Subject: a line-following car kit

We sell soldering kits online to parents, schools and clubs. We now want a small robot car kit that follows a black line on white paper. The buyer solders and builds it in an evening with an iron, a screwdriver and pliers, without a computer or any programming. A learner should be able to see how it drives and measure how it decides. We expect to sell 100,000 a year.

The line is 15 to 20 mm wide, with bends down to 100 mm radius, on an indoor table. The car should finish a 2 m loop within a minute, but no wheel should roll faster than 0.15 m/s, so that a child can follow what happens. It runs on two AA cells (IEC R6, 3 V, not supplied) and should draw 0.6 W as it drives.

The finished car should fit in 120 x 85 x 60 mm and weigh at most 90 g without cells, which keeps the packet under the 100 g postage step. The loose kit has to lie flat in a bag 25 mm thick. Bags get thrown about, so nothing in them should crack.

Most of our returns are cars that were built slightly crooked and won't run. Whatever has to line up should do so without measuring. Children also hold a wheel still with the power on: for ten seconds of that, nothing may strip, slip or burn.

We aim to pay 3 dollars a kit, packed. Our maker is a small-parts moulder who buys in circuit boards. He has no unscrewing moulds, and the price covers counting pieces into bags, not assembling them.

**Design reasoning**

**1. What the brief comes down to**

With cells (46 g) the car may weigh up to 136 g, so driving forces are tenths of a newton. The hard case is a wheel held at full motor torque. The other hard case is a beginner's assembly, because the drive must line up to about 0.1 mm without being measured.

**2. The circuit board is the chassis**

A moulded body under a board would need another mould and add mass. One 1.6 mm FR4 board therefore carries everything. It packs flat, and its routed holes place motors and axles in one set-up. It is 104 mm long and 73.5 mm across its front ears.

**3. Two motors, and a skid in front**

One drive motor with a steered wheel would need a second actuator and a linkage. Two motors on separate axles steer by running one wheel at a time. The car then turns about the stopped tyre, and its middle swings on a 32 mm radius, well inside the 100 mm bend.

The third support is an M5 x 20 screw with a cap nut, 66 mm ahead of the axles. A castor would add a pivot and a wheel for a load of about 30 g. Holder and cells (about 52 g) lie 23.5 mm ahead of the axles and the motors (33 g) 13 mm behind, so the nose stays down.

**4. From motor speed to walking pace**

The chosen 130-size motor turns at about 2,900 rpm under load and 3,600 rpm free. On a 27.4 mm tyre, the free speed needs at least 35:1 to stay under 0.15 m/s. The wheels run in turn, so the car's middle moves at half a wheel's speed, and the one-minute loop allows at most 62:1.

- Motors with closed gearboxes weigh about 30 g each. Two of them with the board, holder, skid and electronics pass 90 g, and they hide the gears.
- Two open spur stages need four gears and an extra shaft per side.
- A single-start worm and a 42-tooth gear give 42:1 in two mouldings, in plain view. This is the choice.

A wheel then rolls at π x 27.4 x 2,900 / 42 / 60 = 99 mm/s.

The motors stand upright because their boss and two threads are in the front face, and the board itself becomes the bracket. Lying down, each would need a clamp. Upright, they top out at 52 mm.

**5. Torque at each wheel**

- Needed: the skid drags with about 0.3 x 0.32 N = 0.096 N. Turning about the stopped tyre takes 0.096 x 74 / 64 = 0.11 N at the driven one, or 1.5 N mm.
- Given: 0.59 x 42 x 0.35 = 8.7 N mm in normal running, with an assumed worm efficiency of 0.35.
- Held wheel: 3.5 x 42 x 0.35 = 51 N mm. That puts 51 / 10.5 = 4.9 N on a gear tooth, about 4.9 / (1.6 x 0.5 x 0.39) = 16 MPa in bending, which acetal carries, as it yields at about 65.
- The 2 mm axle sees about 36 MPa in shear at its knurl roots.

**6. A mesh that a beginner can't misplace**

The worm and gear axes are 13 mm apart. The motor boss (6.15 mm) sits in a 6.2 mm hole. Each axle runs in two sleeves 20 mm apart, held by 2.2 mm screws in 2.25 mm holes. A screw alone would let a sleeve twist, so keys clock each sleeve on its spacer and each spacer on the board. Their play allows an estimated 4.2 degrees of skew. The bearing's short 2.4 mm land with 0.2 mm of play accepts 4.8.

The mesh has about 0.1 mm of backlash. With the board's holes at their largest, tolerances close the centres by an estimated 0.17 mm, but it binds at 0.13. The worm's groove must be 0.05 mm wider, to bind at about 0.2. Tolerances may also open the centres by 0.37 mm, which leaves a contact ratio of 1.12.

Along the axle, every piece but the inner sleeve, which its spacer places, has a stop. The gear and a loose collar seat on a 2.5 mm shoulder, and the wheel stops on a lip in its bore. The outer sleeve is trapped between collar and hub with 0.4 mm of end play.

**7. Seeing the line without a program**

A microcontroller would need loading before packing, and its decision can't be followed with a meter. Here a dual comparator weighs two phototransistors against each other. The sensor that sees the line runs the opposite wheel. The sensors are 19 mm apart, with 16 mm between their inner edges, so they straddle a 15 mm line. A 20 mm line covers about 2 mm of each, equally when the car is centred. Clear LEDs light the paper from 9.3 mm above it. Two trimmers balance the sides, and a red lamp on each ear shows which motor runs.

The sensors are silicon because photoresistors contain cadmium, which restricts sale where RoHS applies and is poisonous if a child breaks one open. Phototransistors can be soldered in backwards or taken for the clear LEDs. These have a flat-topped 3 mm body, against the LEDs' domed 5 mm, and the board is to be printed with their outline and its flat side.

Each motor has a PNP transistor rated at 1.5 A. A stalled motor and its lamp take 0.55 A. The 100 ohm base resistor passes at most about (3 - 0.8 - 0.5) / 100 = 17 mA, under the comparator's 20 mA. While driving, the motor takes about 0.1 A, three LEDs 0.06 A and the base 0.02 A.

A soldering slip can short the cells and burn a child, so the holder comes with a resettable fuse in its red lead. Two pegs on the fuse's nylon case pass through the holder's end wall and are headed over inside. With a wheel held, the car draws 0.55 + 0.04 + 0.02 = 0.61 A, which the fuse carries, as it holds 0.75 A. It trips at 1.5 A, and fresh cells give more than that when shorted.

**8. Making 100,000 sets**

- **Board:** copper on the underside only, with 64 lead holes. Outline, gear slots and keyways are routed together.
- **Gear, wheel, sleeve, spacer, collar:** injection moulded in acetal, which is tough and runs well on steel. The wheel's groove needs two slides.
- **Worm:** moulded in PA6, a different plastic from the gear to limit wear. Its cavity splits along the axis, so no unscrewing mould is needed.
- **Tyre:** compression moulded NBR.
- **Axle:** wire, headed to its shoulder, knurled and nickel plated.
- **Holder pad:** die-cut foam tape.
- **Bought:** motors, cell holder with leads and fuse, hook-up wire, solder, screws, nuts and electronic parts.

**9. Building it**

1. Solder resistors, socket, transistors, lamps, trimmers, capacitors and switch, then the sensors and clear LEDs underneath.
2. Fit the skid screw, nut and cap nut, then screw down the motors.
3. Press the gear onto the axle from its inner end. From the outer end add collar, sleeve, wheel and tyre, then slip on the inner sleeve.
4. Turn the board over. Drop in the spacers and the axle sets, and drive four screws from the top side.
5. Support the motor shaft's rear end and press on the worm, which winds into mesh.
6. Join the four motor wires. Stick down the holder, lead its two wires under the board and round the right edge, and plug in the comparator.

No wire crosses a moving joint. Cells, tyres and comparator come out by hand. An axle set comes off with two screws, if its wheel is turned as it leaves the worm.

**10. Check against the brief**

- Size: met, 104 x 73.5 x 52.4 mm with tyres stretched on, against 120 x 85 x 60.
- Mass: about 83 g without cells by estimate, too near 90 to call before a car and a packed kit are weighed.
- Bag: met. A motor on its flat side is 16.8 mm over its terminals, plus 1.6 mm of board: 18.4 of 25 mm.
- Wheel speed: met by calculation, 99 mm/s under load and 123 mm/s at the motor's free speed. The 2 m loop takes about 40 s plus weaving; to be tested.
- Line and bends: the geometry suits both; to be tested, as the phototransistors may need other resistors in their dividers, or shade from the LEDs beside them.
- Power: about 0.55 to 0.6 W; to be tested.
- Held wheel: to be tested. The press fits of wheel and gear should grip about 60 N mm, by estimate, against 51, a thin margin. Above a worm efficiency of 0.41 they slip, so that has to be measured and the knurls deepened to suit. The winding takes 16 J in ten seconds, which warms its copper by at most 34 K on average and twice that in one coil. The transistor should lose about 0.45 W of its 1 W.
- Lining up: in the drive, keys and stops replace measuring, but the mesh can bind until the worm's groove is widened, and is then to be tested. Missed for the phototransistors and clear LEDs, whose height under the board is set by eye. A moulded gauge must hold both at their height during soldering and then pull out, as a fixed collar would cover the pads; it adds a small mould. Its grip on the two bodies, the iron's way past it to the pads and a plastic that bears the heat have to be worked out.
- Hand tools and cracking in the post: pressing force and drops are to be tested.
- One evening: not shown; beginners must be timed over 68 solder joints and the drive.
- Seeing and measuring: met by the open drive and the comparator's bare joints.
- No unscrewing moulds, no assembly by the maker: met.
- Price: not costed; quotes must be set against the 3 dollars before release. The board as chassis, open worm drive, plain skid and missing processor serve it.

Weak spots, which stay open:

- The worm overhangs the motor's own bearing by 9 mm. Driving forward pulls it down the shaft, with 4.9 N when a wheel is held, and only its press fit resists that. Its pull-off force must be measured, and the bore tightened if it falls short.
- At the assumed efficiency the wheel can't drive the worm, so pushing the car by hand loads the teeth. If they strip in a trial, the gear must be thicker.
- The tyre's groove is only 0.9 mm deep, and a tyre may roll off, so the rim must be higher.
- There is no flyback diode. One must go across each motor.
- A longer sleeve branch would save four spacers, to be decided with the costing.

The model that follows doesn't have the soldering gauge, the wider worm groove, the higher wheel rims, the diodes or the board's tracks and print yet, and that holds up release.

design.py (build123d, millimetres) builds the pieces and their assembly, and ends with product, the parts list, where each made piece names the folder of its shop programs. Its other words: bodies: what moves as one, the first standing still; joins: how the copies of a body hold; joints: a tree, each at 0 in the pose drawn; holds_by: the pair that keeps a setting, or hand, or load; couples: gears, screws, belts and cables; rolls: how it runs on the floor; cables: drawn only; order: each copy with the way it comes from, and how far; show: about six seconds of the product at work; along: threaded on before the wire is fixed; in_place: wound, tied or threaded where it sits; yearly: how many are made in a year; spec: the ratings, loads, sizes and flows of such a product; lead: screwed in along its way; drives: what moves each axis; tolerances: datums, sizes and fits that matter, by piece. Part 1 of 2:

FILE: design.py
"""Line-following car kit with two open worm drives. x runs forward from the tail edge, y to the left, z up from the floor."""
import math

from build123d import *


UP = (Align.CENTER, Align.CENTER, Align.MIN)
DOWN = (Align.CENTER, Align.CENTER, Align.MAX)
SIDES = (1, -1)  # left, right

# Board
BOARD_L, BOARD_T = 104, 1.6
WAIST_W = 59
TAIL_W, TAIL_L, TAIL_CORNER_R, TAIL_ROOT_R = 70.5, 11.5, 0.8, 2.5
NOTCH_MOUTH_W, NOTCH_FLOOR_W, NOTCH_L = 26.5, 20, 3
NOSE_R = 53
EAR_ROOT_X, EAR_RAKE, EAR_ROOT_R, EAR_TIP_R = 82.8, 20, 5.5, 3.3
SLOT_X, SLOT_L, SLOT_W, SLOT_R = 29, 16.5, 3, 1
SPARE_HOLE_X, SPARE_HOLE_D, SPARE_HOLE_PITCH = 51.2, 3, 13
BOSS_HOLE_D, MOTOR_SCREW_HOLE_D, SLEEVE_SCREW_HOLE_D, SKID_HOLE_D = 6.2, 2, 2.25, 5.3  # motor boss and sleeve screws, with 0.05 of play, set the worm's mesh

# Worm stage: module 0.5, 42 : 1
MODULE, PRESSURE_ANGLE = 0.5, 20
TOOTH_PITCH = math.pi * MODULE
GEAR_TEETH, GEAR_T = 42, 1.6
PINION_TEETH, PINION_L = 10, 4.5
GEAR_BACKLASH, WORM_BACKLASH = 0.05, 0.13  # 0.07 of it goes to the worm's lead angle across the straight teeth
# Mounts (0.05), hole positions (0.1) and run-out (0.05), with the axle's float, close the mesh by 0.1 (it binds at 0.13) or open it by 0.3 (contact ratio 1.26)
DEDENDUM, PINION_DEDENDUM = 1.4 * MODULE, 1.25 * MODULE
GATE_R, GATE_DIMPLE_D, GATE_DIMPLE_H = 5.5, 1.6, 0.2  # two sunk gates in the gear's flat face
WORM_D, WORM_L = 6, 7
WORM_PITCH_D = WORM_D - 2 * MODULE
CENTRE_DISTANCE = (MODULE * GEAR_TEETH + WORM_PITCH_D) / 2

# Axle set
AXLE_D, AXLE_L, AXLE_CHAMFER = 2, 30, 0.3
SHOULDER_D = 2.5
KNURL_TEETH, KNURL_CREST_D, KNURL_ROOT_D, KNURL_INSET = 12, 2.06, 1.94, 0.5  # straight knurl, pitch 0.5, inside wheel, gear and worm
PRESS_BORE = AXLE_D - 0.01  # gear and wheel: only the crests bite, which stretches the acetal by 1 %
WORM_BORE = AXLE_D - 0.03  # tighter, as nylon is softer and swells
COLLAR_BORE = AXLE_D + 0.15  # slips over the wheel's knurl
LIP_T = 0.3  # the mouth of wheel and worm narrows to a seat for the shaft's pointed end
RUNNING_BORE, BEARING_L = AXLE_D + 0.2, 2.4  # bell-mouthed, so that a sleeve may stand 4.8 degrees askew
LEAD_IN = 0.3
END_PLAY = 0.4
WHEEL_D, RIM_W, RIM_BORE, WEB_T, HUB_D, HUB_L = 24, 3.8, 19, 1.8, 5.5, 4.9
TYRE_BORE, TYRE_CORD = 21.6, 2.6
GROOVE_D = TYRE_BORE + 0.6  # stretches the tyre
SLEEVE_D, SLEEVE_L, BRANCH_D, BRANCH_L = 4.8, 4.8, 4.6, 6.5
PILOT_D, PILOT_L = 1.7, 4.5  # the tapping screw cuts its own thread here
SPACER_D, SPACER_L, COLLAR_EDGE_R = 5, 2.5, 0.3
SPACER_BORE = 2.4  # clears the 2.2 screw
KEY_W, KEY_SPAN, KEY_H, KEY_R, KEY_PLAY = 1.1, 3.8, 1.2, 0.45, 0.1  # keys pilot and clock sleeve on spacer, and spacer on board
DRAFT = 1

# Screws: thread, pitch, length, head diameter, head height
MOTOR_SCREW = (1.7, 0.35, 4, 3.2, 1.1)
SLEEVE_SCREW = (2.2, 0.8, 8, 3.8, 1.4)
SKID_SCREW = (5, 0.8, 20, 8.4, 3)
NUT_AF, NUT_H = 8, 4.7  # ISO 4032 M5
CAP_NUT_HEX_H, CAP_NUT_H, CAP_NUT_DOME_D, CAP_NUT_THREAD_L, CAP_NUT_HOLE_L = 4, 10, 7.5, 6, 7.5  # DIN 1587 M5

# Motor, 130 frame
MOTOR_D, MOTOR_FLATS, CAN_H, CAN_WALL, CAN_FACE_T, CAN_CORNER_R = 20, 15, 20.5, 0.6, 1, 2.5
MOTOR_BOSS_D, MOTOR_BOSS_H, MOTOR_SCREW_PITCH = 6.15, 1.6, 12.4
CAP_H, CAP_BOSS_D, CAP_BOSS_H, CAP_WALL, CAP_EDGE_R = 4.5, 10, 2, 1.2, 1.7
CAP_NOTCH_W, CAP_SLOT_X, CAP_SPIGOT_H, CAN_TAB_W, CAN_TAB_H, CAN_THREAD_L = 3.2, 2.8, 1.5, 2.4, 1.8, 3
CAP_NOTCH_L, CAN_TAB_FOLD, CAP_MARK_D, CAP_MARK_AT = 2.6, 1.4, 1.6, (4, -4.8)
CARRIER_W, CARRIER_H, CARRIER_L = 10.4, 2.6, 3.5
BRUSH_T, BRUSH_H, TERMINAL_L, TERMINAL_EYE_D = 0.2, 1.6, 1.8, 0.8
STRAND_D, WIRE_LOOP_R, BARE_L, TWIST_TURNS = 0.5, 0.55, 5, 2  # a motor wire's bare end
SHAFT_D, SHAFT_OUT, SHAFT_BACK = 2, 11.8, 28
SHAFT_BORE = SHAFT_D + 0.04
BUSH_D = 4.6
MAGNET_Z, MAGNET_H, MAGNET_BORE, MAGNET_SPAN = 5, 12, 13.6, 11
CORE_Z, CORE_H, CORE_D, CORE_HUB_D, POLE_W, SHOE_T, POLE_GAP = 6.5, 9, 13, 4, 2, 1, 1.6
COIL_T, COIL_L = 1.3, 2.2
COMMUTATOR_Z, COMMUTATOR_H, COMMUTATOR_D = 18, 5.5, 3.6
TERMINAL_X = MOTOR_FLATS / 2 + TERMINAL_L / 2
TERMINAL_Y = (CARRIER_W + BRUSH_T) / 2
TERMINAL_Z = CAN_H + CARRIER_H / 2

# Holder for two IEC R6 (AA) cells, 14.5 x 50.5 at most; the kit is sold without cells
HOLDER_L, HOLDER_W, HOLDER_H, HOLDER_END_T, HOLDER_CORNER_R, HOLDER_FOOT_R = 57.2, 31, 12.8, 1.5, 4, 1.5
CELL_ROOM_D, CELL_Z, RIDGE_H = 14.5, 8, 2.2
RIB_W, RIB_H, HOLDER_GATE_D = 0.8, 0.5, 2.4
CLIP_H, CLIP_SLIT_W, CLIP_SLIT_Z, GRIP_L, GRIP_Z = 12.6, 2, 7.5, 19, 5.5
WINDOW_W, WINDOW_L = 7.5, 2.6
LEAD_HOLE_D, LEAD_HOLE_PITCH, LEAD_HOLE_Z = 1.7, 4.4, 3.8
RIVET_D, RIVET_BORE, RIVET_ROLL_D, RIVET_HEAD_D, CONTACT_D, RIVET_HEAD_T = 2.2, 1.6, 4, 4, 6, 0.3
SPRING_WIRE, SPRING_BASE_D, SPRING_TIP_D, SPRING_L, SPRING_TURNS = 0.5, 7.6, 4.4, 10, 4  # closes to 2.4; the longest cell leaves it 2.9
SPRING_EYE_R, HOOK_SLIT_L = (RIVET_D + SPRING_WIRE) / 2 + 0.05, 2
PAD_W, PAD_L, PAD_T, PAD_R = 22, 42, 0.5, 1
FUSE_W, FUSE_T, FUSE_H, FUSE_DROP = 5.4, 3.2, 9, 1.3  # on the left end wall; it reaches that far below the red lead's hole
FUSE_PEG_D, FUSE_PEG_HEAD_D, FUSE_PEGS = 1.6, 2.6, (3.7, 6.5)  # the pegs' heights above that hole

# Electronic parts
PITCH = 2.54
LEAD_D, LEAD_TAIL, LEAD_GRIP = 0.5, 1.2, 1.5  # wire, its end past the board, its length inside a body
LEAD_END = -BOARD_T - LEAD_TAIL
RESISTOR_L, RESISTOR_D, RESISTOR_CAP_L, RESISTOR_PITCH = 6.2, 2.4, 1.8, 3 * PITCH
LED_D, LED_H, LED_FLANGE_D, LED_FLANGE_H = 5, 8.6, 5.8, 1
LAMP_LIFT, FLOOR_LED_LIFT = 1, 4.5
SENSOR_D, SENSOR_H, SENSOR_FLANGE_D, SENSOR_FLANGE_H, SENSOR_LIFT = 3, 4.2, 3.8, 1.6, 5
CAPACITOR_D, CAPACITOR_H, CAPACITOR_TOP_D, CAPACITOR_BEAD_Z, CAPACITOR_PITCH = 8, 12, 5.6, 2.2, 3.5
TO92_D, TO92_FLAT, TO92_H, TO92_LIFT = 4.7, 1.3, 4.6, 2.8
SOCKET_L, SOCKET_W, SOCKET_H, DIP_ROWS = 10.2, 10, 4.4, 3 * PITCH
SOCKET_CONTACT = (1.5, 1.1)
CHIP_L, CHIP_W, CHIP_H, CHIP_Z = 9.4, 6.4, 3.3, 4.8
LEG_W, LEG_T, LEG_SHOULDER_W, LEG_END_Z, LEG_GRIP = 0.5, 0.25, 1.4, 1.4, 0.02
TRIMMER_W, TRIMMER_BACK, TRIMMER_LIFT, TRIMMER_H, TRIMMER_PITCH, TRIMMER_LEG_X = 6.6, 3.6, 2.6, 2.6, 5, -2
KNOB_D, KNOB_H, KNOB_PIN_D, STOP_PEG_R, TRIMMER_TURN = 6.2, 2, 2, 2.2, 105
SWITCH_W, SWITCH_BASE_H, SWITCH_H, SWITCH_PITCH, SWITCH_ROWS = 8, 4, 8.2, 2.5, 5  # the 8 x 8 latching switch and its pin grid
PLUNGER_W, PLUNGER_STEP_Z, PLUNGER_TOP_Z, PLUNGER_TRAVEL, PLUNGER_LATCH = 3.6, 11, 13.5, 2.5, 1.5
PLUNGER_TIP = (3, 2)
WIRE_D = 1.3
SOLDER_D, SOLDER_H = 1.5, 0.9

# Layout
AXLE_X, AXLE_Z = 28.3, TYRE_BORE / 2 + TYRE_CORD
UNDER_Z = AXLE_Z + BRANCH_L + SPACER_L
TOP_Z = UNDER_Z + BOARD_T
MOTOR_X, MOTOR_Y = AXLE_X - CENTRE_DISTANCE, 18.7
INNER_SLEEVE_Y, OUTER_SLEEVE_Y = 6.5, 26.5
COLLAR_Y = OUTER_SLEEVE_Y - (SLEEVE_L + END_PLAY) / 2
WHEEL_Y = OUTER_SLEEVE_Y + (SLEEVE_L + END_PLAY) / 2 + HUB_L
TYRE_Y = WHEEL_Y - RIM_W / 2
GEAR_Y = MOTOR_Y + GEAR_T / 2
AXLE_Y = WHEEL_Y - LIP_T
# From the axle's outer end: the knurls of wheel and gear, and the shoulder, whose cones seat in the lead-ins of collar and gear
AXLE_KNURLS = [(KNURL_INSET, HUB_L - LIP_T - KNURL_INSET), (AXLE_Y - GEAR_Y + KNURL_INSET, AXLE_Y - GEAR_Y + GEAR_T + PINION_L - KNURL_INSET)]
SHOULDER_FROM = AXLE_Y - COLLAR_Y + SPACER_L - LEAD_IN + (SHOULDER_D - COLLAR_BORE) / 2
SHOULDER_TO = AXLE_Y - GEAR_Y + LEAD_IN - (SHOULDER_D - PRESS_BORE) / 2
WORM_Z = TOP_Z - SHAFT_OUT - LIP_T
WORM_TURN = -360 * (AXLE_Z - WORM_Z) / TOOTH_PITCH  # a groove faces the gear's rearmost tooth
SKID_X = 94.5
HOLDER_X, HOLDER_Z = 51.8, TOP_Z + PAD_T
HOLDER_IN = HOLDER_L / 2 - HOLDER_END_T
CELL_X = CELL_ROOM_D / 2
SWITCH_X, CHIP_X, BASE_RESISTOR_X, TRANSISTOR_X, TRIMMER_X = 14.2, 73, 73.8, 79.2, 81.2
RESISTOR_X, LED_RESISTOR_X, PHOTOTRANSISTOR_X, CAPACITOR_X, FLOOR_LED_X = 87.5, 91.8, 92.3, 97.5, 98.3
RIGHT_DIVIDER_Y, LEFT_DIVIDER_Y, RIGHT_BASE_Y, LEFT_BASE_Y = -9.8, 8, -18.8, 16.7  # these four resistors are not mirrored
TRIMMER_Y, SENSOR_Y, CAPACITOR_Y, TRANSISTOR_Y, RESISTOR_Y, LAMP_Y = 9.5, 9.5, 16.5, 21.5, 22.5, 33.7
MOTOR_PADS_X, MOTOR_PADS_Y, SUPPLY_PADS_X, SUPPLY_PADS_Y = 34, 10.6, 69.8, -24

# Lead patterns: hole diameter, then the leads from pin 1 on, about the part's middle
PATTERNS = {
    "resistor": (0.8, [(-RESISTOR_PITCH / 2, 0), (RESISTOR_PITCH / 2, 0)]),
    "led": (0.9, [(-PITCH / 2, 0), (PITCH / 2, 0)]),
    "phototransistor": (0.8, [(-PITCH / 2, 0), (PITCH / 2, 0)]),
    "capacitor": (0.8, [(-CAPACITOR_PITCH / 2, 0), (CAPACITOR_PITCH / 2, 0)]),
    "transistor": (0.75, [(-PITCH / 2, 0), (0, PITCH / 2), (PITCH / 2, 0)]),
    "socket": (0.8, [(s * (1.5 - k) * PITCH, s * DIP_ROWS / 2) for s in SIDES for k in range(4)]),
    "trimmer": (1, [(TRIMMER_LEG_X, -TRIMMER_PITCH / 2), (TRIMMER_LEG_X + TRIMMER_PITCH, 0), (TRIMMER_LEG_X, TRIMMER_PITCH / 2)]),
    "switch": (0.9, [(s * SWITCH_ROWS / 2, k * SWITCH_PITCH) for s in SIDES for k in (1, 0, -1)]),
    "wires": (1, [(-PITCH / 2, 0), (PITCH / 2, 0)]),
}

# Parts on the board: pattern, x, y, turn. Odd numbers are on the right.
PARTS = {
    "SW1": ("switch", SWITCH_X, 0, 0),
    "U1": ("socket", CHIP_X, 0, 0),
    "RV1": ("trimmer", TRIMMER_X, -TRIMMER_Y, 0),
    "RV2": ("trimmer", TRIMMER_X, TRIMMER_Y, 0),
    "Q1": ("transistor", TRANSISTOR_X, -TRANSISTOR_Y, 180),
    "Q2": ("transistor", TRANSISTOR_X, TRANSISTOR_Y, 0),
    "R5": ("resistor", LED_RESISTOR_X, -RESISTOR_Y, 90),
    "R6": ("resistor", LED_RESISTOR_X, RESISTOR_Y, 90),
    "R7": ("resistor", RESISTOR_X, RIGHT_DIVIDER_Y, -90),
    "R8": ("resistor", RESISTOR_X, LEFT_DIVIDER_Y, 90),
    "R9": ("resistor", BASE_RESISTOR_X, RIGHT_BASE_Y, -90),
    "R10": ("resistor", BASE_RESISTOR_X, LEFT_BASE_Y, 90),
    "R11": ("resistor", RESISTOR_X, -RESISTOR_Y, -90),
    "R12": ("resistor", RESISTOR_X, RESISTOR_Y, 90),
    "Q3": ("phototransistor", PHOTOTRANSISTOR_X, -SENSOR_Y, 90),
    "Q4": ("phototransistor", PHOTOTRANSISTOR_X, SENSOR_Y, -90),
    "C1": ("capacitor", CAPACITOR_X, -CAPACITOR_Y, 0),
    "C2": ("capacitor", CAPACITOR_X, CAPACITOR_Y, 0),
    "D1": ("led", RESISTOR_X, -LAMP_Y, 90),
    "D2": ("led", RESISTOR_X, LAMP_Y, -90),
    "D3": ("led", FLOOR_LED_X, -SENSOR_Y, -90),
    "D4": ("led", FLOOR_LED_X, SENSOR_Y, 90),
    "M1": ("wires", MOTOR_PADS_X, -MOTOR_PADS_Y, 90),
    "M2": ("wires", MOTOR_PADS_X, MOTOR_PADS_Y, -90),
    "BT1": ("wires", SUPPLY_PADS_X, SUPPLY_PADS_Y, 90),
}
UNDERSIDE = ("Q3", "Q4", "D3", "D4")
MOTOR_SCREWS = [(MOTOR_X, s * MOTOR_Y + k * MOTOR_SCREW_PITCH / 2) for s in SIDES for k in SIDES]
SLEEVES = [(AXLE_X, s * y) for s in SIDES for y in (OUTER_SLEEVE_Y, INNER_SLEEVE_Y)]
SPARE_HOLES = [(SPARE_HOLE_X + s * SPARE_HOLE_PITCH / 2, 0) for s in SIDES]


def leads_of(ref):
    """The places of a part's holes on the board, from pin 1 on."""
    pattern, x, y, turn = PARTS[ref]
    return [(x + v.X, y + v.Y) for v in (Vector(p).rotate(Axis.Z, turn) for p in PATTERNS[pattern][1])]


def seat_of(ref):
    """Where a part stands on the board, or hangs under it."""
    _, x, y, turn = PARTS[ref]
    return Location((x, y, UNDER_Z), (0, 0, turn)) * Rot(180, 0, 0) if ref in UNDERSIDE else Location((x, y, TOP_Z), (0, 0, turn))


# ---------------------------------------------------------------- made pieces

def key_outline(play=0):
    """The two keys either side of a sleeve screw, along the axle; with play, their keyway."""
    with BuildSketch() as outline:
        RectangleRounded(KEY_W + play, KEY_SPAN + play, KEY_R + play / 2)
    return outline.sketch


def board_outline():
    """Tail ears, waist, swept front ears and round nose, with the two gear slots and the four keyed screw holes."""
    keyway = key_outline(KEY_PLAY)
    nose_centre = Vector(BOARD_L - NOSE_R, 0)
    ear_root, rake = Vector(EAR_ROOT_X, WAIST_W / 2), Vector(0, 1).rotate(Axis.Z, -EAR_RAKE)
    along = (ear_root - nose_centre).dot(rake)
    ear_tip = ear_root + rake * (math.sqrt(along ** 2 + NOSE_R ** 2 - (ear_root - nose_centre).length ** 2) - along)
    corners = [((NOTCH_L, NOTCH_FLOOR_W / 2), TAIL_CORNER_R), ((0, NOTCH_MOUTH_W / 2), TAIL_CORNER_R), ((0, TAIL_W / 2), TAIL_CORNER_R),
               ((TAIL_L, TAIL_W / 2), TAIL_CORNER_R), ((TAIL_L, WAIST_W / 2), TAIL_ROOT_R), ((ear_root.X, ear_root.Y), EAR_ROOT_R), ((ear_tip.X, ear_tip.Y), EAR_TIP_R)]
    left = [p for p, _ in corners]
    right = [(x, -y) for x, y in reversed(left)]
    with BuildSketch() as outline:
        with BuildLine():
            Polyline(*right, *left)
            ThreePointArc(left[-1], (BOARD_L, 0), right[0])
        make_face()
        for (x, y), radius in corners:
            fillet([outline.vertices().sort_by_distance((x, s * y, 0))[0] for s in SIDES], radius)
        with Locations(*[(SLOT_X, s * MOTOR_Y) for s in SIDES]):
            RectangleRounded(SLOT_L, SLOT_W, SLOT_R, mode=Mode.SUBTRACT)
        with Locations(*SLEEVES):  # the screws' heads cover the keyways
            add(keyway, mode=Mode.SUBTRACT)
            Circle(SLEEVE_SCREW_HOLE_D / 2, mode=Mode.SUBTRACT)
    return outline.sketch


BOARD_HOLES = [(BOSS_HOLE_D, [(MOTOR_X, s * MOTOR_Y) for s in SIDES]), (MOTOR_SCREW_HOLE_D, MOTOR_SCREWS),
               (SPARE_HOLE_D, SPARE_HOLES), (SKID_HOLE_D, [(SKID_X, 0)])]


def make_board():
    outline = board_outline()
    part_holes = [(PATTERNS[PARTS[ref][0]][0], leads_of(ref)) for ref in PARTS]
    with BuildPart() as board:
        with BuildSketch():
            add(outline)
            for diameter, places in BOARD_HOLES + part_holes:
                with Locations(*places):
                    Circle(diameter / 2, mode=Mode.SUBTRACT)
        extrude(amount=BOARD_T, dir=(0, 0, 1))
    return board.part


def spur_outline(teeth, dedendum):
    """Involute teeth, with one tooth on +x."""
    pitch_r = MODULE * teeth / 2
    base_r, root_r, tip_r = pitch_r * math.cos(math.radians(PRESSURE_ANGLE)), pitch_r - dedendum, pitch_r + MODULE
    foot_r = root_r + MODULE / 4  # the flank ends here, and a round root follows
    start_r = max(base_r, foot_r)

    def involute(r):
        angle = math.acos(min(base_r / r, 1))
        return math.tan(angle) - angle

    def flank(r, tooth, side):
        half = (TOOTH_PITCH / 2 - GEAR_BACKLASH) / (2 * pitch_r) + involute(pitch_r) - involute(r)
        return Vector(r, 0).rotate(Axis.Z, 360 * tooth / teeth + side * math.degrees(half))

    with BuildSketch() as outline:
        with BuildLine():
            for tooth in range(teeth):
                for side in SIDES:
                    ThreePointArc(*[flank(r, tooth, side) for r in (start_r, (start_r + tip_r) / 2, tip_r)])
                    if start_r > foot_r:
                        Line(flank(foot_r, tooth, side), flank(start_r, tooth, side))
                RadiusArc(flank(tip_r, tooth, -1), flank(tip_r, tooth, 1), -tip_r)
                ThreePointArc(flank(foot_r, tooth, 1), Vector(root_r, 0).rotate(Axis.Z, 360 * (tooth + 0.5) / teeth), flank(foot_r, tooth + 1, -1))
        make_face()
    return outline.sketch


def bore_section(diameter, length):
    """Half section of a bore along z, with a lead-in at each mouth."""
    r = diameter / 2
    with BuildSketch(Plane.XZ) as section:
        Polygon((0, 0), (r + LEAD_IN, 0), (r, LEAD_IN), (r, length - LEAD_IN), (r + LEAD_IN, length), (0, length), align=None)
    return section.sketch


def seated_bore_section(diameter, length):
    """Half section of a bore along z with a lead-in at the top, and a lip at z = 0 that stops the shaft's pointed end."""
    r, lip_r = diameter / 2, AXLE_D / 2 - AXLE_CHAMFER
    with BuildSketch(Plane.XZ) as section:
        Polygon((0, 0), (lip_r, 0), (lip_r, LIP_T), (r, LIP_T + r - lip_r), (r, length - LEAD_IN), (r + LEAD_IN, length), (0, length), align=None)
    return section.sketch


def make_gear():
    """Flat face on z = 0; the idle pinion serves as the hub."""
    wheel, pinion = spur_outline(GEAR_TEETH, DEDENDUM), spur_outline(PINION_TEETH, PINION_DEDENDUM)
    bore = bore_section(PRESS_BORE, GEAR_T + PINION_L)
    with BuildPart() as gear:
        extrude(wheel, GEAR_T, dir=(0, 0, 1))
        extrude(pinion, GEAR_T + PINION_L, dir=(0, 0, 1))
        revolve(bore, Axis.Z, mode=Mode.SUBTRACT)
        with PolarLocations(GATE_R, 2):
            Cylinder(GATE_DIMPLE_D / 2, GATE_DIMPLE_H, align=UP, mode=Mode.SUBTRACT)
    return gear.part


def make_worm():
    # One start, right-handed
    root_r, out_r = WORM_PITCH_D / 2 - DEDENDUM, WORM_D / 2 + 0.1
    root_w, out_w = [TOOTH_PITCH / 2 + WORM_BACKLASH + (2 * r - WORM_PITCH_D) * math.tan(math.radians(PRESSURE_ANGLE)) for r in (root_r, out_r)]
    bore = seated_bore_section(WORM_BORE, WORM_L)
    with BuildPart() as groove:
        with BuildLine():
            Helix(TOOTH_PITCH, TOOTH_PITCH, WORM_PITCH_D / 2)
        with BuildSketch(Plane.XZ) as section:
            Polygon((root_r, -root_w / 2), (out_r, -out_w / 2), (out_r, out_w / 2), (root_r, root_w / 2), align=None)
            fillet(section.vertices().group_by(Axis.X)[0], 0.3 * MODULE)
        sweep(is_frenet=True)
    with BuildPart() as worm:
        Cylinder(WORM_D / 2, WORM_L, align=UP, rotation=(0, 0, 90))
        for turn in range(-1, math.ceil(WORM_L / TOOTH_PITCH) + 1):
            with Locations((0, 0, turn * TOOTH_PITCH)):
                add(groove.part, mode=Mode.SUBTRACT)
        revolve(bore, Axis.Z, mode=Mode.SUBTRACT)
    return worm.part


def make_wheel():
    """Flat outer face on z = 0, hub toward the car."""
    slope = math.tan(math.radians(DRAFT))
    bore = seated_bore_section(PRESS_BORE, HUB_L)
    with BuildPart() as wheel:
        with BuildSketch(Plane.XZ) as section:
            Polygon((0, 0), (WHEEL_D / 2, 0), (WHEEL_D / 2, RIM_W), (RIM_BORE / 2, RIM_W), (RIM_BORE / 2 - slope * (RIM_W - WEB_T), WEB_T),
                    (HUB_D / 2 + slope * (HUB_L - WEB_T), WEB_T), (HUB_D / 2, HUB_L), (0, HUB_L), align=None)
            fillet(section.vertices().filter_by_position(Axis.Y, WEB_T - 0.01, WEB_T + 0.01), WEB_T / 4)
            with Locations(((GROOVE_D + TYRE_CORD) / 2, RIM_W / 2)):
                Circle(TYRE_CORD / 2, mode=Mode.SUBTRACT)
        revolve(axis=Axis.Z)
        revolve(bore, Axis.Z, mode=Mode.SUBTRACT)
    return wheel.part


def make_tyre():
    # Round-section ring as moulded, drawn into its groove; stretched on, it lifts the axle by 0.3
    with BuildPart() as tyre:
        with BuildSketch(Plane.XZ):
            with Locations(((TYRE_BORE + TYRE_CORD) / 2, 0)):
                Circle(TYRE_CORD / 2)
        revolve(axis=Axis.Z)
    return tyre.part


def keys(z):
    """The pair of keys on a face at that height, with lead-ins at their tips and the screw's way between them."""
    outline = key_outline()
    with BuildPart() as pair:
        with BuildSketch(Plane.XY.offset(z)):
            add(outline)
        extrude(amount=KEY_H)
        chamfer(pair.edges().group_by(Axis.Z)[-1], LEAD_IN)
        with Locations((0, 0, z)):
            Cylinder(SPACER_BORE / 2, KEY_H, align=UP, mode=Mode.SUBTRACT)
    return pair.part


def make_sleeve():
    """Three-way sleeve: the axle runs along y, the screw comes down into the branch, whose keys stand in the spacer."""
    r, pair = RUNNING_BORE / 2, keys(BRANCH_L)
    with BuildPart() as sleeve:
        Cylinder(SLEEVE_D / 2, SLEEVE_L, rotation=(90, 0, 0))
        Cylinder(BRANCH_D / 2, BRANCH_L, align=UP)
        with Locations((0, 0, BRANCH_L)):
            CounterSinkHole(PILOT_D / 2, PILOT_D / 2 + LEAD_IN, PILOT_L, counter_sink_angle=90)
        add(pair)
        with BuildSketch():
            Polygon((0, -SLEEVE_L / 2), (r + LEAD_IN, -SLEEVE_L / 2), (r, -BEARING_L / 2), (r, BEARING_L / 2), (r + LEAD_IN, SLEEVE_L / 2), (0, SLEEVE_L / 2), align=None)
        revolve(axis=Axis.Y, mode=Mode.SUBTRACT)
    return sleeve.part


def make_spacer():
    """Stands between sleeve and board: a keyway below for the sleeve's keys, and keys of its own above."""
    keyway, pair = key_outline(KEY_PLAY), keys(SPACER_L)
    with BuildPart() as spacer:
        with BuildSketch():
            Circle(SPACER_D / 2)
            Circle(SPACER_BORE / 2, mode=Mode.SUBTRACT)
        extrude(amount=SPACER_L)
        extrude(keyway, KEY_H + KEY_PLAY, mode=Mode.SUBTRACT)
        add(pair)
    return spacer.part


def make_collar():
    """Thrust ring between the outer sleeve and the axle's shoulder."""
    bore = bore_section(COLLAR_BORE, SPACER_L)
    with BuildPart() as collar:
        Cylinder(SPACER_D / 2, SPACER_L, align=UP)
        fillet(collar.edges().filter_by(GeomType.CIRCLE), COLLAR_EDGE_R)
        revolve(bore, Axis.Z, mode=Mode.SUBTRACT)
    return collar.part


def knurl(start, end):
    """A straight knurl on a 2 mm shaft along z, as rolled: the length that it takes the place of, and its teeth."""
    with BuildPart() as blank:
        with Locations((0, 0, start)):
            Cylinder(KNURL_CREST_D / 2, end - start, align=UP)
    with BuildPart() as teeth:
        with BuildSketch(Plane.XY.offset(start)):
            Polygon(*[Vector((KNURL_ROOT_D if k % 2 else KNURL_CREST_D) / 2, 0).rotate(Axis.Z, 180 * k / KNURL_TEETH) for k in range(2 * KNURL_TEETH)], align=None)
        extrude(amount=end - start)
    return blank.part, teeth.part


def axle_profile():
    """Radius and height round the axle's half section: pointed ends, and the shoulder between its two cones."""
    r, end_r, rise = AXLE_D / 2, AXLE_D / 2 - AXLE_CHAMFER, (SHOULDER_D - AXLE_D) / 2
    return [(0, 0), (end_r, 0), (r, AXLE_CHAMFER), (r, SHOULDER_FROM - rise), (r + rise, SHOULDER_FROM), (r + rise, SHOULDER_TO), (r, SHOULDER_TO + rise),
            (r, AXLE_L - AXLE_CHAMFER), (end_r, AXLE_L), (0, AXLE_L)]


def make_axle():
    """Outer end on z = 0; smooth where it runs in the sleeves."""
    knurls = [knurl(start, end) for start, end in AXLE_KNURLS]
    with BuildPart() as axle:
        with BuildSketch(Plane.XZ):
            Polygon(*axle_profile(), align=None)
        revolve(axis=Axis.Z)
        for blank, teeth in knurls:
            add(blank, mode=Mode.SUBTRACT)
            add(teeth)
    return axle.part


def make_adhesive_pad():
    with BuildPart() as pad:
        with BuildSketch():
            RectangleRounded(PAD_W, PAD_L, PAD_R)
        extrude(amount=PAD_T)
    return pad.part


# ---------------------------------------------------------------- screws and nuts

def pan_screw(size):
    """Cross-recessed pan head on z = 0, shank toward -z."""
    d, _, length, head_d, head_h = size
    with BuildPart() as screw:
        Cylinder(head_d / 2, head_h, align=UP)
        fillet(screw.edges().group_by(Axis.Z)[-1], 0.7 * head_h)
        Cylinder(d / 2, length, align=DOWN)
        chamfer(screw.edges().group_by(Axis.Z)[0], d / 8)
        for plane in (Plane.XZ, Plane.YZ):
            with BuildSketch(plane):
                Polygon((-0.3 * head_d, head_h), (-0.1 * head_d, 0.25 * head_h), (0.1 * head_d, 0.25 * head_h), (0.3 * head_d, head_h), align=None)
            extrude(amount=0.07 * head_d, both=True, mode=Mode.SUBTRACT)
    return screw.part


def make_motor_screw():
    return pan_screw(MOTOR_SCREW)


def make_sleeve_screw():
    return pan_screw(SLEEVE_SCREW)


def make_skid_screw():
    return pan_screw(SKID_SCREW)


def hexagon(height):
    """A nut's hexagon with its corners chamfered."""
    corner_r = NUT_AF / math.sqrt(3)
    with BuildPart() as blank:
        with BuildSketch(Plane.XZ):
            Polygon((0, 0), (NUT_AF / 2 - 0.1, 0), (corner_r + 0.1, 0.5), (corner_r + 0.1, height - 0.5), (NUT_AF / 2 - 0.1, height), (0, height), align=None)
        revolve(axis=Axis.Z)
        with BuildSketch():
            RegularPolygon(corner_r, 6)
        extrude(amount=height, mode=Mode.INTERSECT)
    return blank.part


def make_skid_nut():
    blank = hexagon(NUT_H)
    with BuildPart() as nut:
        add(blank)
        Cylinder(SKID_SCREW[0] / 2, NUT_H, align=UP, mode=Mode.SUBTRACT)
    return nut.part


def make_cap_nut():
    blank, r = hexagon(CAP_NUT_HEX_H), CAP_NUT_DOME_D / 2
    with BuildPart() as nut:
        add(blank)
        with BuildSketch(Plane.XZ):
            with BuildLine():
                Polyline((0, CAP_NUT_H), (0, 0), (r, 0), (r, CAP_NUT_H - r))
                RadiusArc((r, CAP_NUT_H - r), (0, CAP_NUT_H), -r)
            make_face()
        revolve(axis=Axis.Z)
        Cylinder(SKID_SCREW[0] / 2, CAP_NUT_THREAD_L, align=UP, mode=Mode.SUBTRACT)  # it locks on the thread's run-out
        Cylinder((SKID_SCREW[0] - SKID_SCREW[1]) / 2, CAP_NUT_HOLE_L, align=UP, mode=Mode.SUBTRACT)
    return nut.part


# ---------------------------------------------------------------- motor: its face on z = 0, shaft down, terminals toward +x

def motor_section(inset, z):
    with BuildSketch(Plane.XY.offset(z)) as section:
        Circle(MOTOR_D / 2 - inset)
        Rectangle(MOTOR_FLATS - 2 * inset, MOTOR_D, mode=Mode.INTERSECT)
        fillet(section.vertices(), CAN_CORNER_R - inset)
    return section.sketch


def make_motor_can():
    outside, inside = motor_section(0, 0), motor_section(CAN_WALL, CAN_FACE_T)
    with BuildPart() as can:
        extrude(outside, CAN_H)
        fillet(can.edges().group_by(Axis.Z)[0], CAN_WALL)
        extrude(inside, CAN_H, mode=Mode.SUBTRACT)
        Cylinder(MOTOR_BOSS_D / 2, MOTOR_BOSS_H, align=DOWN)
        with Locations((0, 0, CAN_FACE_T)):
            Cylinder(BUSH_D / 2, CAN_FACE_T + MOTOR_BOSS_H, align=DOWN, mode=Mode.SUBTRACT)
        with GridLocations(0, MOTOR_SCREW_PITCH, 1, 2):  # drawn collars with the mounting threads
            Cylinder(1.4, CAN_THREAD_L, align=UP)
            Cylinder(MOTOR_SCREW[0] / 2, CAN_THREAD_L, align=UP, mode=Mode.SUBTRACT)
        with BuildSketch(Plane.YZ) as tab:  # two tabs, folded in over the end cap
            with Locations((MOTOR_D / 2 - 0.1, CAN_H)):
                Rectangle(CAN_TAB_FOLD, CAN_TAB_H, align=(Align.MAX, Align.MIN))
            fillet(tab.vertices().group_by(Axis.Y)[-1].sort_by(Axis.X)[-1], CAN_WALL)
            with Locations((MOTOR_D / 2 - CAN_WALL, CAN_H)):
                Rectangle(CAN_TAB_FOLD, CAN_TAB_H - CAN_WALL, align=(Align.MAX, Align.MIN), mode=Mode.SUBTRACT)
            mirror(about=Plane.YZ)
        extrude(amount=CAN_TAB_W / 2, both=True)
        with Locations((0, 0, CAN_H)), GridLocations(CAN_TAB_W + 0.6, MOTOR_D - CAN_WALL, 2, 2):
            Box(0.6, 2 * CAN_WALL, 1.2, align=DOWN, mode=Mode.SUBTRACT)
    return can.part


def make_motor_cap():
    outside, spigot, room = motor_section(0, CAN_H), motor_section(CAN_WALL, CAN_H), motor_section(CAN_WALL + CAP_WALL, CAN_H - CAP_SPIGOT_H)
    top = CAN_H + CAP_H
    with BuildPart() as cap:
        extrude(outside, CAP_H)
        fillet(cap.edges().group_by(Axis.Z)[-1], CAP_EDGE_R)
        extrude(spigot, -CAP_SPIGOT_H)
        extrude(room, CAP_H + CAP_SPIGOT_H - CAP_WALL, mode=Mode.SUBTRACT)
        with Locations((0, 0, CAN_H)), GridLocations(0, MOTOR_D - 2 * CAP_NOTCH_L, 1, 2):  # walls behind the notches
            Box(CAP_NOTCH_W + CAP_WALL, 2 * CAP_WALL, CAP_H - CAP_WALL, align=UP)
        with Locations((*CAP_MARK_AT, top)):  # gate mark
            Cylinder(CAP_MARK_D / 2, 0.15, align=DOWN, mode=Mode.SUBTRACT)
        with BuildSketch(Plane.XY.offset(top)):  # bearing boss with one flat
            Circle(CAP_BOSS_D / 2)
            with Locations((-CAP_BOSS_D / 2, 0)):
                Rectangle(2, CAP_BOSS_D, mode=Mode.SUBTRACT)
        extrude(amount=CAP_BOSS_H)
        fillet(cap.edges().group_by(Axis.Z)[-1], 0.4)
        with Locations((0, 0, top + CAP_BOSS_H)):
            CounterSinkHole(SHAFT_BORE / 2, 1.6, CAP_BOSS_H + CAP_WALL, counter_sink_angle=120)
            with Locations((CAP_SLOT_X, 0)):
                Box(1, 5.6, 1.6, align=DOWN, mode=Mode.SUBTRACT)
        with BuildSketch(Plane.XY.offset(CAN_H + CAN_TAB_H - CAN_WALL)):  # notches for the can's tabs
            with GridLocations(0, MOTOR_D, 1, 2):
                SlotOverall(2 * CAP_NOTCH_L, CAP_NOTCH_W, rotation=90)
        extrude(amount=CAP_H, mode=Mode.SUBTRACT)
        with Locations((0, 0, CAN_H)), GridLocations(0, MOTOR_D, 1, 2):
            Box(CAP_NOTCH_W, 2 * CAN_WALL, CAP_H, align=UP, mode=Mode.SUBTRACT)
        with Locations((MOTOR_FLATS / 2, 0, CAN_H)):  # seat of the brush carrier, and the terminals' ways out
            Box(2 * CARRIER_L, CARRIER_W + 2 * BRUSH_T, CARRIER_H, align=UP, mode=Mode.SUBTRACT)
            with GridLocations(0, CARRIER_W - 0.6, 1, 2):
                Box(1.6, 1.6, CAP_H, align=UP, mode=Mode.SUBTRACT)
    return cap.part


def make_brush_carrier():
    with BuildPart() as carrier:
        with Locations((MOTOR_FLATS / 2 + 0.2, 0, CAN_H)):
            Box(CARRIER_L, CARRIER_W, CARRIER_H, align=(Align.MAX, Align.CENTER, Align.MIN))
    return carrier.part


def make_motor_brush():
    # Terminal and leaf in one strip, about its own middle height
    tip_y = (COMMUTATOR_D + BRUSH_T) / 2
    root_x = MOTOR_FLATS / 2 - CARRIER_L
    path = [(MOTOR_FLATS / 2 + TERMINAL_L, TERMINAL_Y), (root_x, TERMINAL_Y), (1, tip_y), (-2, tip_y)]
    with BuildPart() as brush:
        with BuildSketch():
            Polygon(*[(x, y + BRUSH_T / 2) for x, y in path], *[(x, y - BRUSH_T / 2) for x, y in reversed(path)], align=None)
        extrude(amount=BRUSH_H / 2, both=True)
        with Locations((TERMINAL_X, TERMINAL_Y)):
            Cylinder(TERMINAL_EYE_D / 2, 1, rotation=(90, 0, 0), mode=Mode.SUBTRACT)
    return brush.part


def make_wire_end():
    """A motor wire's stripped end: looped through the terminal's eye at the origin, and twisted back on itself."""
    loop_z = (STRAND_D - TERMINAL_EYE_D) / 2 - WIRE_LOOP_R
    twist_z = loop_z - WIRE_LOOP_R
    with BuildSketch(Plane.XY.offset(twist_z)) as strands:
        with GridLocations(0, 0.8 * STRAND_D, 1, 2):
            Circle(0.6 * STRAND_D)
    with BuildPart() as end:
        with Locations((0, 0, loop_z)):
            Torus(WIRE_LOOP_R, STRAND_D / 2, rotation=(0, 90, 0))
        add(Solid.extrude_linear_with_rotation(strands.sketch.face(), (0, 0, twist_z), (0, 0, -BARE_L - twist_z), 360 * TWIST_TURNS))
    return end.part


def make_motor_magnet():
    with BuildPart() as magnet:
        with BuildSketch(Plane.XY.offset(MAGNET_Z)):
            Circle(MOTOR_D / 2 - CAN_WALL)
            Circle(MAGNET_BORE / 2, mode=Mode.SUBTRACT)
            Rectangle(MAGNET_SPAN, MOTOR_D, align=(Align.CENTER, Align.MIN), mode=Mode.INTERSECT)
        extrude(amount=MAGNET_H)
    return magnet.part


def make_motor_bush():
    with BuildPart() as bush:
        with BuildSketch(Plane.XY.offset(-MOTOR_BOSS_H)):
            Circle(BUSH_D / 2)
            Circle(SHAFT_BORE / 2, mode=Mode.SUBTRACT)
        extrude(amount=MOTOR_BOSS_H + CAN_FACE_T)
    return bush.part


def make_motor_shaft():
    blank, teeth = knurl(KNURL_INSET - SHAFT_OUT, WORM_L - LIP_T - KNURL_INSET - SHAFT_OUT)
    with BuildPart() as shaft:
        with Locations((0, 0, -SHAFT_OUT)):
            Cylinder(SHAFT_D / 2, SHAFT_OUT + SHAFT_BACK, align=UP)
        chamfer(shaft.edges().filter_by(GeomType.CIRCLE), AXLE_CHAMFER)
        add(blank, mode=Mode.SUBTRACT)
        add(teeth)
        with Locations((0, 0, CAN_FACE_T + 0.1)):  # thrust collar
            Cylinder(1.6, CORE_Z - CAN_FACE_T - 0.1, align=UP)
    return shaft.part


def make_rotor_core():
    # Three-pole stack of laminations, drawn as one solid
    with BuildPart() as core:
        with BuildSketch(Plane.XY.offset(CORE_Z)):
            Circle(CORE_D / 2)
            Circle(CORE_D / 2 - SHOE_T, mode=Mode.SUBTRACT)
            with PolarLocations(CORE_D / 2, 3, start_angle=60):
                Rectangle(4 * SHOE_T, POLE_GAP, mode=Mode.SUBTRACT)
            with PolarLocations(0, 3):
                Rectangle((CORE_D - SHOE_T) / 2, POLE_W, align=(Align.MIN, Align.CENTER))
            Circle(CORE_HUB_D / 2)
            Circle(SHAFT_D / 2, mode=Mode.SUBTRACT)
        extrude(amount=CORE_H)
    return core.part


def make_rotor_coil():
    with BuildPart() as coil:
        with BuildSketch(Plane.YZ.offset(CORE_HUB_D / 2 + 0.4)):
            with Locations((0, CORE_Z + CORE_H / 2)):
                RectangleRounded(POLE_W + 2 * COIL_T, CORE_H + 2 * COIL_T, COIL_T)
                Rectangle(POLE_W, CORE_H, mode=Mode.SUBTRACT)
        extrude(amount=COIL_L)
    return coil.part


def make_commutator():
    with BuildPart() as commutator:
        with BuildSketch(Plane.XY.offset(COMMUTATOR_Z)):
            Circle(COMMUTATOR_D / 2)
            Circle(SHAFT_D / 2, mode=Mode.SUBTRACT)
            with PolarLocations(COMMUTATOR_D / 2, 3):
                Rectangle(0.6, 0.3, mode=Mode.SUBTRACT)
        extrude(amount=COMMUTATOR_H)
    return commutator.part


# ---------------------------------------------------------------- cell holder: its underside on z = 0, cells along y

def make_holder_tray():
    wall_r = HOLDER_W / 2 - CELL_X
    with BuildPart() as tray:
        with BuildSketch(Plane.XZ) as trough:  # its sides curl in over the cells
            Rectangle(HOLDER_W, CELL_Z, align=(Align.CENTER, Align.MIN))
            fillet(trough.vertices().group_by(Axis.Y)[0], HOLDER_FOOT_R)
            with Locations((0, CELL_Z)):
                SlotCenterToCenter(2 * CELL_X, 2 * wall_r)
            Rectangle(HOLDER_W, CLIP_H, align=(Align.CENTER, Align.MIN), mode=Mode.INTERSECT)
            with Locations((CELL_X, CELL_Z), (-CELL_X, CELL_Z)):
                Circle(CELL_ROOM_D / 2 - 0.01, mode=Mode.SUBTRACT)
            with Locations((0, RIDGE_H)):
                Rectangle(2 * CELL_X, HOLDER_H, align=(Align.CENTER, Align.MIN), mode=Mode.SUBTRACT)
        extrude(amount=HOLDER_IN, both=True)
        with BuildSketch(Plane.YZ):  # finger cut-outs, and slits that let the clips spring
            with Locations((0, GRIP_Z)):
                RectangleRounded(GRIP_L, HOLDER_H, 1, align=(Align.CENTER, Align.MIN))
            with Locations(*[(s * (HOLDER_IN - CLIP_SLIT_W / 2), CLIP_SLIT_Z) for s in SIDES]):
                Rectangle(CLIP_SLIT_W, HOLDER_H, align=(Align.CENTER, Align.MIN))
        extrude(amount=HOLDER_W, both=True, mode=Mode.SUBTRACT)
        with Locations((0, 0, RIDGE_H)):  # rib between the cells
            Box(RIB_W, 2 * HOLDER_IN, RIB_H, align=UP)
        with Locations((-CELL_X, 0, CELL_Z - CELL_ROOM_D / 2 - 0.15)):  # sunk gate
            Cylinder(HOLDER_GATE_D / 2, RIDGE_H, align=UP, mode=Mode.SUBTRACT)
        with GridLocations(2 * CELL_X, 2 * HOLDER_IN - WINDOW_L, 2, 2):
            Box(WINDOW_W, WINDOW_L, RIDGE_H, align=UP, mode=Mode.SUBTRACT)
        with BuildSketch(Plane.XZ.offset(HOLDER_IN), Plane.XZ.offset(-HOLDER_L / 2)) as ends:
            Rectangle(HOLDER_W, HOLDER_H, align=(Align.CENTER, Align.MIN))
            fillet(ends.vertices().group_by(Axis.Y)[-1], HOLDER_CORNER_R)
            fillet(ends.vertices().group_by(Axis.Y)[0], HOLDER_FOOT_R)
        extrude(amount=HOLDER_END_T)
        with BuildSketch(Plane.XZ):  # left end: two rivets, two leads
            with Locations((CELL_X, CELL_Z), (-CELL_X, CELL_Z)):
                Circle(RIVET_D / 2)
            with Locations((0, LEAD_HOLE_Z)), GridLocations(LEAD_HOLE_PITCH, 0, 2, 1):
                Circle(LEAD_HOLE_D / 2)
            with Locations(*[(-LEAD_HOLE_PITCH / 2, LEAD_HOLE_Z + z) for z in FUSE_PEGS]):
                Circle(FUSE_PEG_D / 2)
        extrude(amount=-HOLDER_L, mode=Mode.SUBTRACT)
        with BuildSketch(Plane.XZ):  # right end: one rivet, and the slit that takes the link spring's hook
            with Locations((CELL_X, CELL_Z)):
                Circle(RIVET_D / 2)
            with Locations((-CELL_X - SPRING_EYE_R, CELL_Z)):
                SlotOverall(HOOK_SLIT_L, SPRING_WIRE + 0.1)
        extrude(amount=HOLDER_L, mode=Mode.SUBTRACT)
    return tray.part


def hollow_rivet(head_d):
    """As set, in an end wall whose inner face is z = 0; a wire eye lies under its head."""
    with BuildPart() as rivet:
        with Locations((0, 0, SPRING_WIRE)):
            Cylinder(head_d / 2, RIVET_HEAD_T, align=UP)
            fillet(rivet.edges().group_by(Axis.Z)[-1], 0.2)
            Cylinder(RIVET_D / 2, SPRING_WIRE + HOLDER_END_T, align=DOWN)
        with BuildSketch(Plane.XY.offset(-HOLDER_END_T)):  # the tail splits into petals as it is rolled
            Circle(RIVET_ROLL_D / 2)
            with PolarLocations(RIVET_ROLL_D / 2, 6):
                Rectangle(1.2, 0.3, mode=Mode.SUBTRACT)
        extrude(amount=-RIVET_HEAD_T)
        with Locations((0, 0, SPRING_WIRE)):
            Cylinder(RIVET_BORE / 2, 2 * HOLDER_END_T, align=DOWN, mode=Mode.SUBTRACT)
    return rivet.part


def make_holder_contact():
    return hollow_rivet(CONTACT_D)


def make_holder_rivet():
    return hollow_rivet(RIVET_HEAD_D)


def make_holder_tag():
    """Crimped eye of the red lead, under the plus contact."""
    with BuildPart() as tag:
        with BuildSketch():
            Circle(RIVET_HEAD_D / 2)
            Rectangle(CONTACT_D / 2 + 0.5, 1.4, align=(Align.MIN, Align.CENTER))
            Circle(RIVET_D / 2, mode=Mode.SUBTRACT)
        extrude(amount=SPRING_WIRE)
    return tag.part


def make_holder_fuse():
    """Pegged to the end wall, with the red lead's hole at the origin; the lead goes on from its underside."""
    with BuildPart() as fuse:
        with Locations((0, 0, -FUSE_DROP)):
            Box(FUSE_W, FUSE_T, FUSE_H, align=(Align.CENTER, Align.MIN, Align.MIN))
        fillet(fuse.edges().filter_by(Axis.Z).group_by(Axis.Y)[-1], 0.5)
        Cylinder(LEAD_HOLE_D / 2, 2, rotation=(90, 0, 0), mode=Mode.SUBTRACT)  # room for the lead's end
        with BuildSketch(Plane.XZ):  # pegs through the wall
            with Locations(*[(0, z) for z in FUSE_PEGS]):
                Circle(FUSE_PEG_D / 2)
        extrude(amount=HOLDER_END_T)
        with BuildSketch(Plane.XZ.offset(HOLDER_END_T)):  # their ends, headed over inside
            with Locations(*[(0, z) for z in FUSE_PEGS]):
                Circle(FUSE_PEG_HEAD_D / 2)
        extrude(amount=RIVET_HEAD_T)
    return fuse.part


def make_holder_spring():
    """Free, as no cell is fitted: a flat eye, a cone and a closed end turn."""
    steps, base_r, tip_r = 12, (SPRING_BASE_D - SPRING_WIRE) / 2, (SPRING_TIP_D - SPRING_WIRE) / 2
    eye = [(SPRING_EYE_R + (base_r - SPRING_EYE_R) * max(k / steps - 0.5, 0), 0) for k in range(3 * steps // 2)]
    cone = [(base_r + (tip_r - base_r) * k / (SPRING_TURNS * steps), (SPRING_L - 2 * SPRING_WIRE) * k / (SPRING_TURNS * steps)) for k in range(SPRING_TURNS * steps)]
    end = [(tip_r, SPRING_L - 2 * SPRING_WIRE + 1.3 * SPRING_WIRE * k / steps) for k in range(steps)]
    with BuildPart() as spring:
        with BuildLine() as path:
            Spline(*[Vector(-r, 0, z + SPRING_WIRE / 2).rotate(Axis.Z, 360 * k / steps) for k, (r, z) in enumerate(eye + cone + end)])
        with BuildSketch(Plane(path.line @ 0, z_dir=path.line % 0)):
            Circle(SPRING_WIRE / 2 - 0.01)
        sweep()
    return spring.part


def make_holder_link_spring():
    """The other cell's spring, whose tail runs along the end wall to under a plus contact: the series link."""
    spring = make_holder_spring()
    with BuildPart() as link:
        with BuildSketch():
            with Locations((2 * CELL_X, 0)):
                Circle(RIVET_HEAD_D / 2)
                Rectangle(2 * CELL_X - (SPRING_BASE_D - SPRING_WIRE) / 2, SPRING_WIRE, align=(Align.MAX, Align.CENTER))
                Circle(RIVET_D / 2, mode=Mode.SUBTRACT)
        extrude(amount=SPRING_WIRE)
        add(spring)
        with Locations((-SPRING_EYE_R, 0, SPRING_WIRE + 0.1)):  # its end hooks through the wall
            Box(SPRING_WIRE + 0.1, SPRING_WIRE + 0.1, HOLDER_END_T + SPRING_WIRE, align=DOWN)
    return link.part


# ---------------------------------------------------------------- electronic parts: the board's face is z = 0

def straight_lead(body_z):
    """One lead, from its clipped end up into a body whose underside is at that height."""
    with BuildPart() as lead:
        with Locations((0, 0, LEAD_END)):
            Cylinder(LEAD_D / 2, body_z + LEAD_GRIP - LEAD_END, align=UP)
    return lead.part


def lead_holes(pattern, body_z):
    """The room that a part's leads take in its body."""
    with BuildPart() as holes:
        with Locations((0, 0, body_z)), Locations(*PATTERNS[pattern][1]):
            Cylinder(LEAD_D / 2, LEAD_GRIP, align=UP)
    return holes.part


def make_resistor():
    with BuildPart() as resistor:
        with BuildSketch(Plane.XY.offset(RESISTOR_D / 2)):
            Rectangle(RESISTOR_L - RESISTOR_CAP_L, RESISTOR_D - 0.4)
            with GridLocations(RESISTOR_L - RESISTOR_CAP_L, 0, 2, 1):
                RectangleRounded(RESISTOR_CAP_L, RESISTOR_D, 0.7)
            with GridLocations(RESISTOR_L, 0, 2, 1):
                Rectangle(2 * LEAD_GRIP, LEAD_D, mode=Mode.SUBTRACT)
            Rectangle(RESISTOR_L, RESISTOR_D, align=(Align.CENTER, Align.MIN), mode=Mode.INTERSECT)
        revolve(axis=Axis((0, 0, RESISTOR_D / 2), (1, 0, 0)))
    return resistor.part


def make_resistor_lead():
    """Up from its hole, and bent toward +x into the body."""
    with BuildPart() as lead:
        with BuildLine():
            FilletPolyline((0, 0, LEAD_END), (0, 0, RESISTOR_D / 2), ((RESISTOR_PITCH - RESISTOR_L) / 2 + LEAD_GRIP, 0, RESISTOR_D / 2), radius=0.6)
        with BuildSketch(Plane.XY.offset(LEAD_END)):
            Circle(LEAD_D / 2)
        sweep()
    return lead.part


def led_body(lift):
    r, flange_z, top, holes = LED_D / 2, lift + LED_FLANGE_H, lift + LED_H, lead_holes("led", lift)
    with BuildPart() as led:
        with BuildSketch(Plane.XZ):
            with BuildLine():
                Polyline((0, top), (0, lift), (LED_FLANGE_D / 2, lift), (LED_FLANGE_D / 2, flange_z), (r, flange_z), (r, top - r))
                RadiusArc((r, top - r), (0, top), -r)
            make_face()
        revolve(axis=Axis.Z)
        with Locations((-r - 0.05, 0, lift)):  # flat on the cathode's side
            Box(1, LED_D, LED_FLANGE_H, align=(Align.MAX, Align.CENTER, Align.MIN), mode=Mode.SUBTRACT)
        add(holes, mode=Mode.SUBTRACT)
    return led.part


def make_red_led():
    return led_body(LAMP_LIFT)


def make_red_led_lead():
    return straight_lead(LAMP_LIFT)


def make_floor_led():
    return led_body(FLOOR_LED_LIFT)


def make_floor_led_lead():
    return straight_lead(FLOOR_LED_LIFT)


def make_phototransistor():
    """Flat-topped and smaller than the LEDs, so that it isn't taken for one."""
    holes = lead_holes("phototransistor", SENSOR_LIFT)
    with BuildPart() as sensor:
        with Locations((0, 0, SENSOR_LIFT)):
            Cylinder(SENSOR_FLANGE_D / 2, SENSOR_FLANGE_H, align=UP)
            Cylinder(SENSOR_D / 2, SENSOR_H, align=UP)
        with Locations((-SENSOR_D / 2 - 0.2, 0, SENSOR_LIFT)):  # flat that shows which way round it goes
            Box(1, SENSOR_FLANGE_D, SENSOR_FLANGE_H, align=(Align.MAX, Align.CENTER, Align.MIN), mode=Mode.SUBTRACT)
        add(holes, mode=Mode.SUBTRACT)
    return sensor.part


def make_phototransistor_lead():
    return straight_lead(SENSOR_LIFT)


def make_capacitor():
    """The sleeved can, with the bead that holds its bung."""
    holes = lead_holes("capacitor", 0)
    with BuildPart() as capacitor:
        with BuildSketch(Plane.XZ) as section:
            Rectangle(CAPACITOR_D / 2, CAPACITOR_H, align=(Align.MIN, Align.MIN))
            fillet(section.vertices().group_by(Axis.X)[-1], 0.7)
            with Locations((CAPACITOR_D / 2 + 0.4, CAPACITOR_BEAD_Z)):
                Circle(0.8, mode=Mode.SUBTRACT)
        revolve(axis=Axis.Z)
        with Locations((0, 0, CAPACITOR_H)):
            Cylinder(CAPACITOR_TOP_D / 2, 0.6, align=DOWN, mode=Mode.SUBTRACT)
        add(holes, mode=Mode.SUBTRACT)
    return capacitor.part


def make_capacitor_vent():
    with BuildPart() as vent:
        with Locations((0, 0, CAPACITOR_H - 0.6)):
            Cylinder(CAPACITOR_TOP_D / 2, 0.5, align=UP)
        with Locations((0, 0, CAPACITOR_H)), PolarLocations(0, 2, angular_range=180, start_angle=30):
            Box(CAPACITOR_TOP_D, 0.25, 0.3, align=DOWN, mode=Mode.SUBTRACT)
    return vent.part


def make_capacitor_lead():
    return straight_lead(0)


def make_transistor():
    holes = lead_holes("transistor", TO92_LIFT)
    with BuildPart() as transistor:
        with BuildSketch(Plane.XY.offset(TO92_LIFT)):
            Circle(TO92_D / 2)
            with Locations((0, -TO92_FLAT)):
                Rectangle(TO92_D, TO92_D, align=(Align.CENTER, Align.MAX), mode=Mode.SUBTRACT)
        extrude(amount=TO92_H)
        fillet(transistor.edges().group_by(Axis.Z)[-1], 0.2)
        add(holes, mode=Mode.SUBTRACT)
    return transistor.part


def make_transistor_lead():
    return straight_lead(TO92_LIFT)


def make_socket():
    with BuildPart() as socket:
        Box(SOCKET_L, SOCKET_W, SOCKET_H, align=UP)
        with Locations((0, 0, SOCKET_H)):
            Box(SOCKET_L, 4.6, 1.4, align=DOWN, mode=Mode.SUBTRACT)
            with Locations(*PATTERNS["socket"][1]):
                Box(*SOCKET_CONTACT, SOCKET_H, align=DOWN, mode=Mode.SUBTRACT)
        with Locations((SOCKET_L / 2, 0)):  # pin 1 notch
            Cylinder(1, SOCKET_H, align=UP, mode=Mode.SUBTRACT)
    return socket.part


def make_socket_contact():
    """A solder tail, and the jaws that grip one of the comparator's legs."""
    with BuildPart() as contact:
        Box(*SOCKET_CONTACT, SOCKET_H - 0.6, align=UP)
        Cylinder(LEAD_D / 2, -LEAD_END, align=DOWN)
        with Locations((0, 0, LEG_END_Z)):
            Box(LEG_W, LEG_T - LEG_GRIP, SOCKET_H, align=UP, mode=Mode.SUBTRACT)
    return contact.part


def make_comparator():
    with BuildPart() as chip:
        with BuildSketch(Plane.XY.offset(CHIP_Z + CHIP_H / 2)):
            Rectangle(CHIP_L, CHIP_W)
        extrude(amount=CHIP_H / 2, both=True, taper=6)
        with Locations((CHIP_L / 2, 0, CHIP_Z + CHIP_H)):  # pin 1 notch
            Cylinder(0.9, 0.6, align=DOWN, mode=Mode.SUBTRACT)
        with Locations((0, 0, CHIP_Z + CHIP_H / 2)), Locations(*PATTERNS["socket"][1]):
            Box(LEG_SHOULDER_W, 2 * LEAD_GRIP, LEG_T, mode=Mode.SUBTRACT)
    return chip.part


def make_comparator_leg():
    """Up from its contact, and bent toward -y into the body."""
    shoulder_z = CHIP_Z + CHIP_H / 2
    with BuildPart() as leg:
        with Locations((0, 0, shoulder_z)):
            Box(LEG_W, LEG_T, shoulder_z - LEG_END_Z, align=DOWN)
            Box(LEG_SHOULDER_W, LEG_T, shoulder_z - SOCKET_H - 0.6, align=DOWN)
            with Locations((0, LEG_T / 2)):
                Box(LEG_SHOULDER_W, LEAD_GRIP + LEG_T / 2, LEG_T, align=(Align.CENTER, Align.MAX, Align.CENTER))
    return leg.part


def make_trimmer():
    """Square at the back, round at the front; an arc groove under the rotor ends its turn."""
    top, holes = TRIMMER_LIFT + TRIMMER_H, lead_holes("trimmer", TRIMMER_LIFT)
    with BuildPart() as trimmer:
        with BuildSketch(Plane.XY.offset(TRIMMER_LIFT)):
            Circle(TRIMMER_W / 2 + 0.2)
            Rectangle(TRIMMER_BACK, TRIMMER_W, align=(Align.MAX, Align.CENTER))
            Circle(KNOB_PIN_D / 2 + 0.05, mode=Mode.SUBTRACT)
        extrude(amount=TRIMMER_H)
        with BuildSketch(Plane.XY.offset(top)):
            with BuildLine(mode=Mode.PRIVATE) as arc:
                CenterArc((0, 0), STOP_PEG_R, -TRIMMER_TURN, 2 * TRIMMER_TURN)
            SlotArc(arc.line.edge(), 1)
        extrude(amount=-1, mode=Mode.SUBTRACT)
        add(holes, mode=Mode.SUBTRACT)
    return trimmer.part
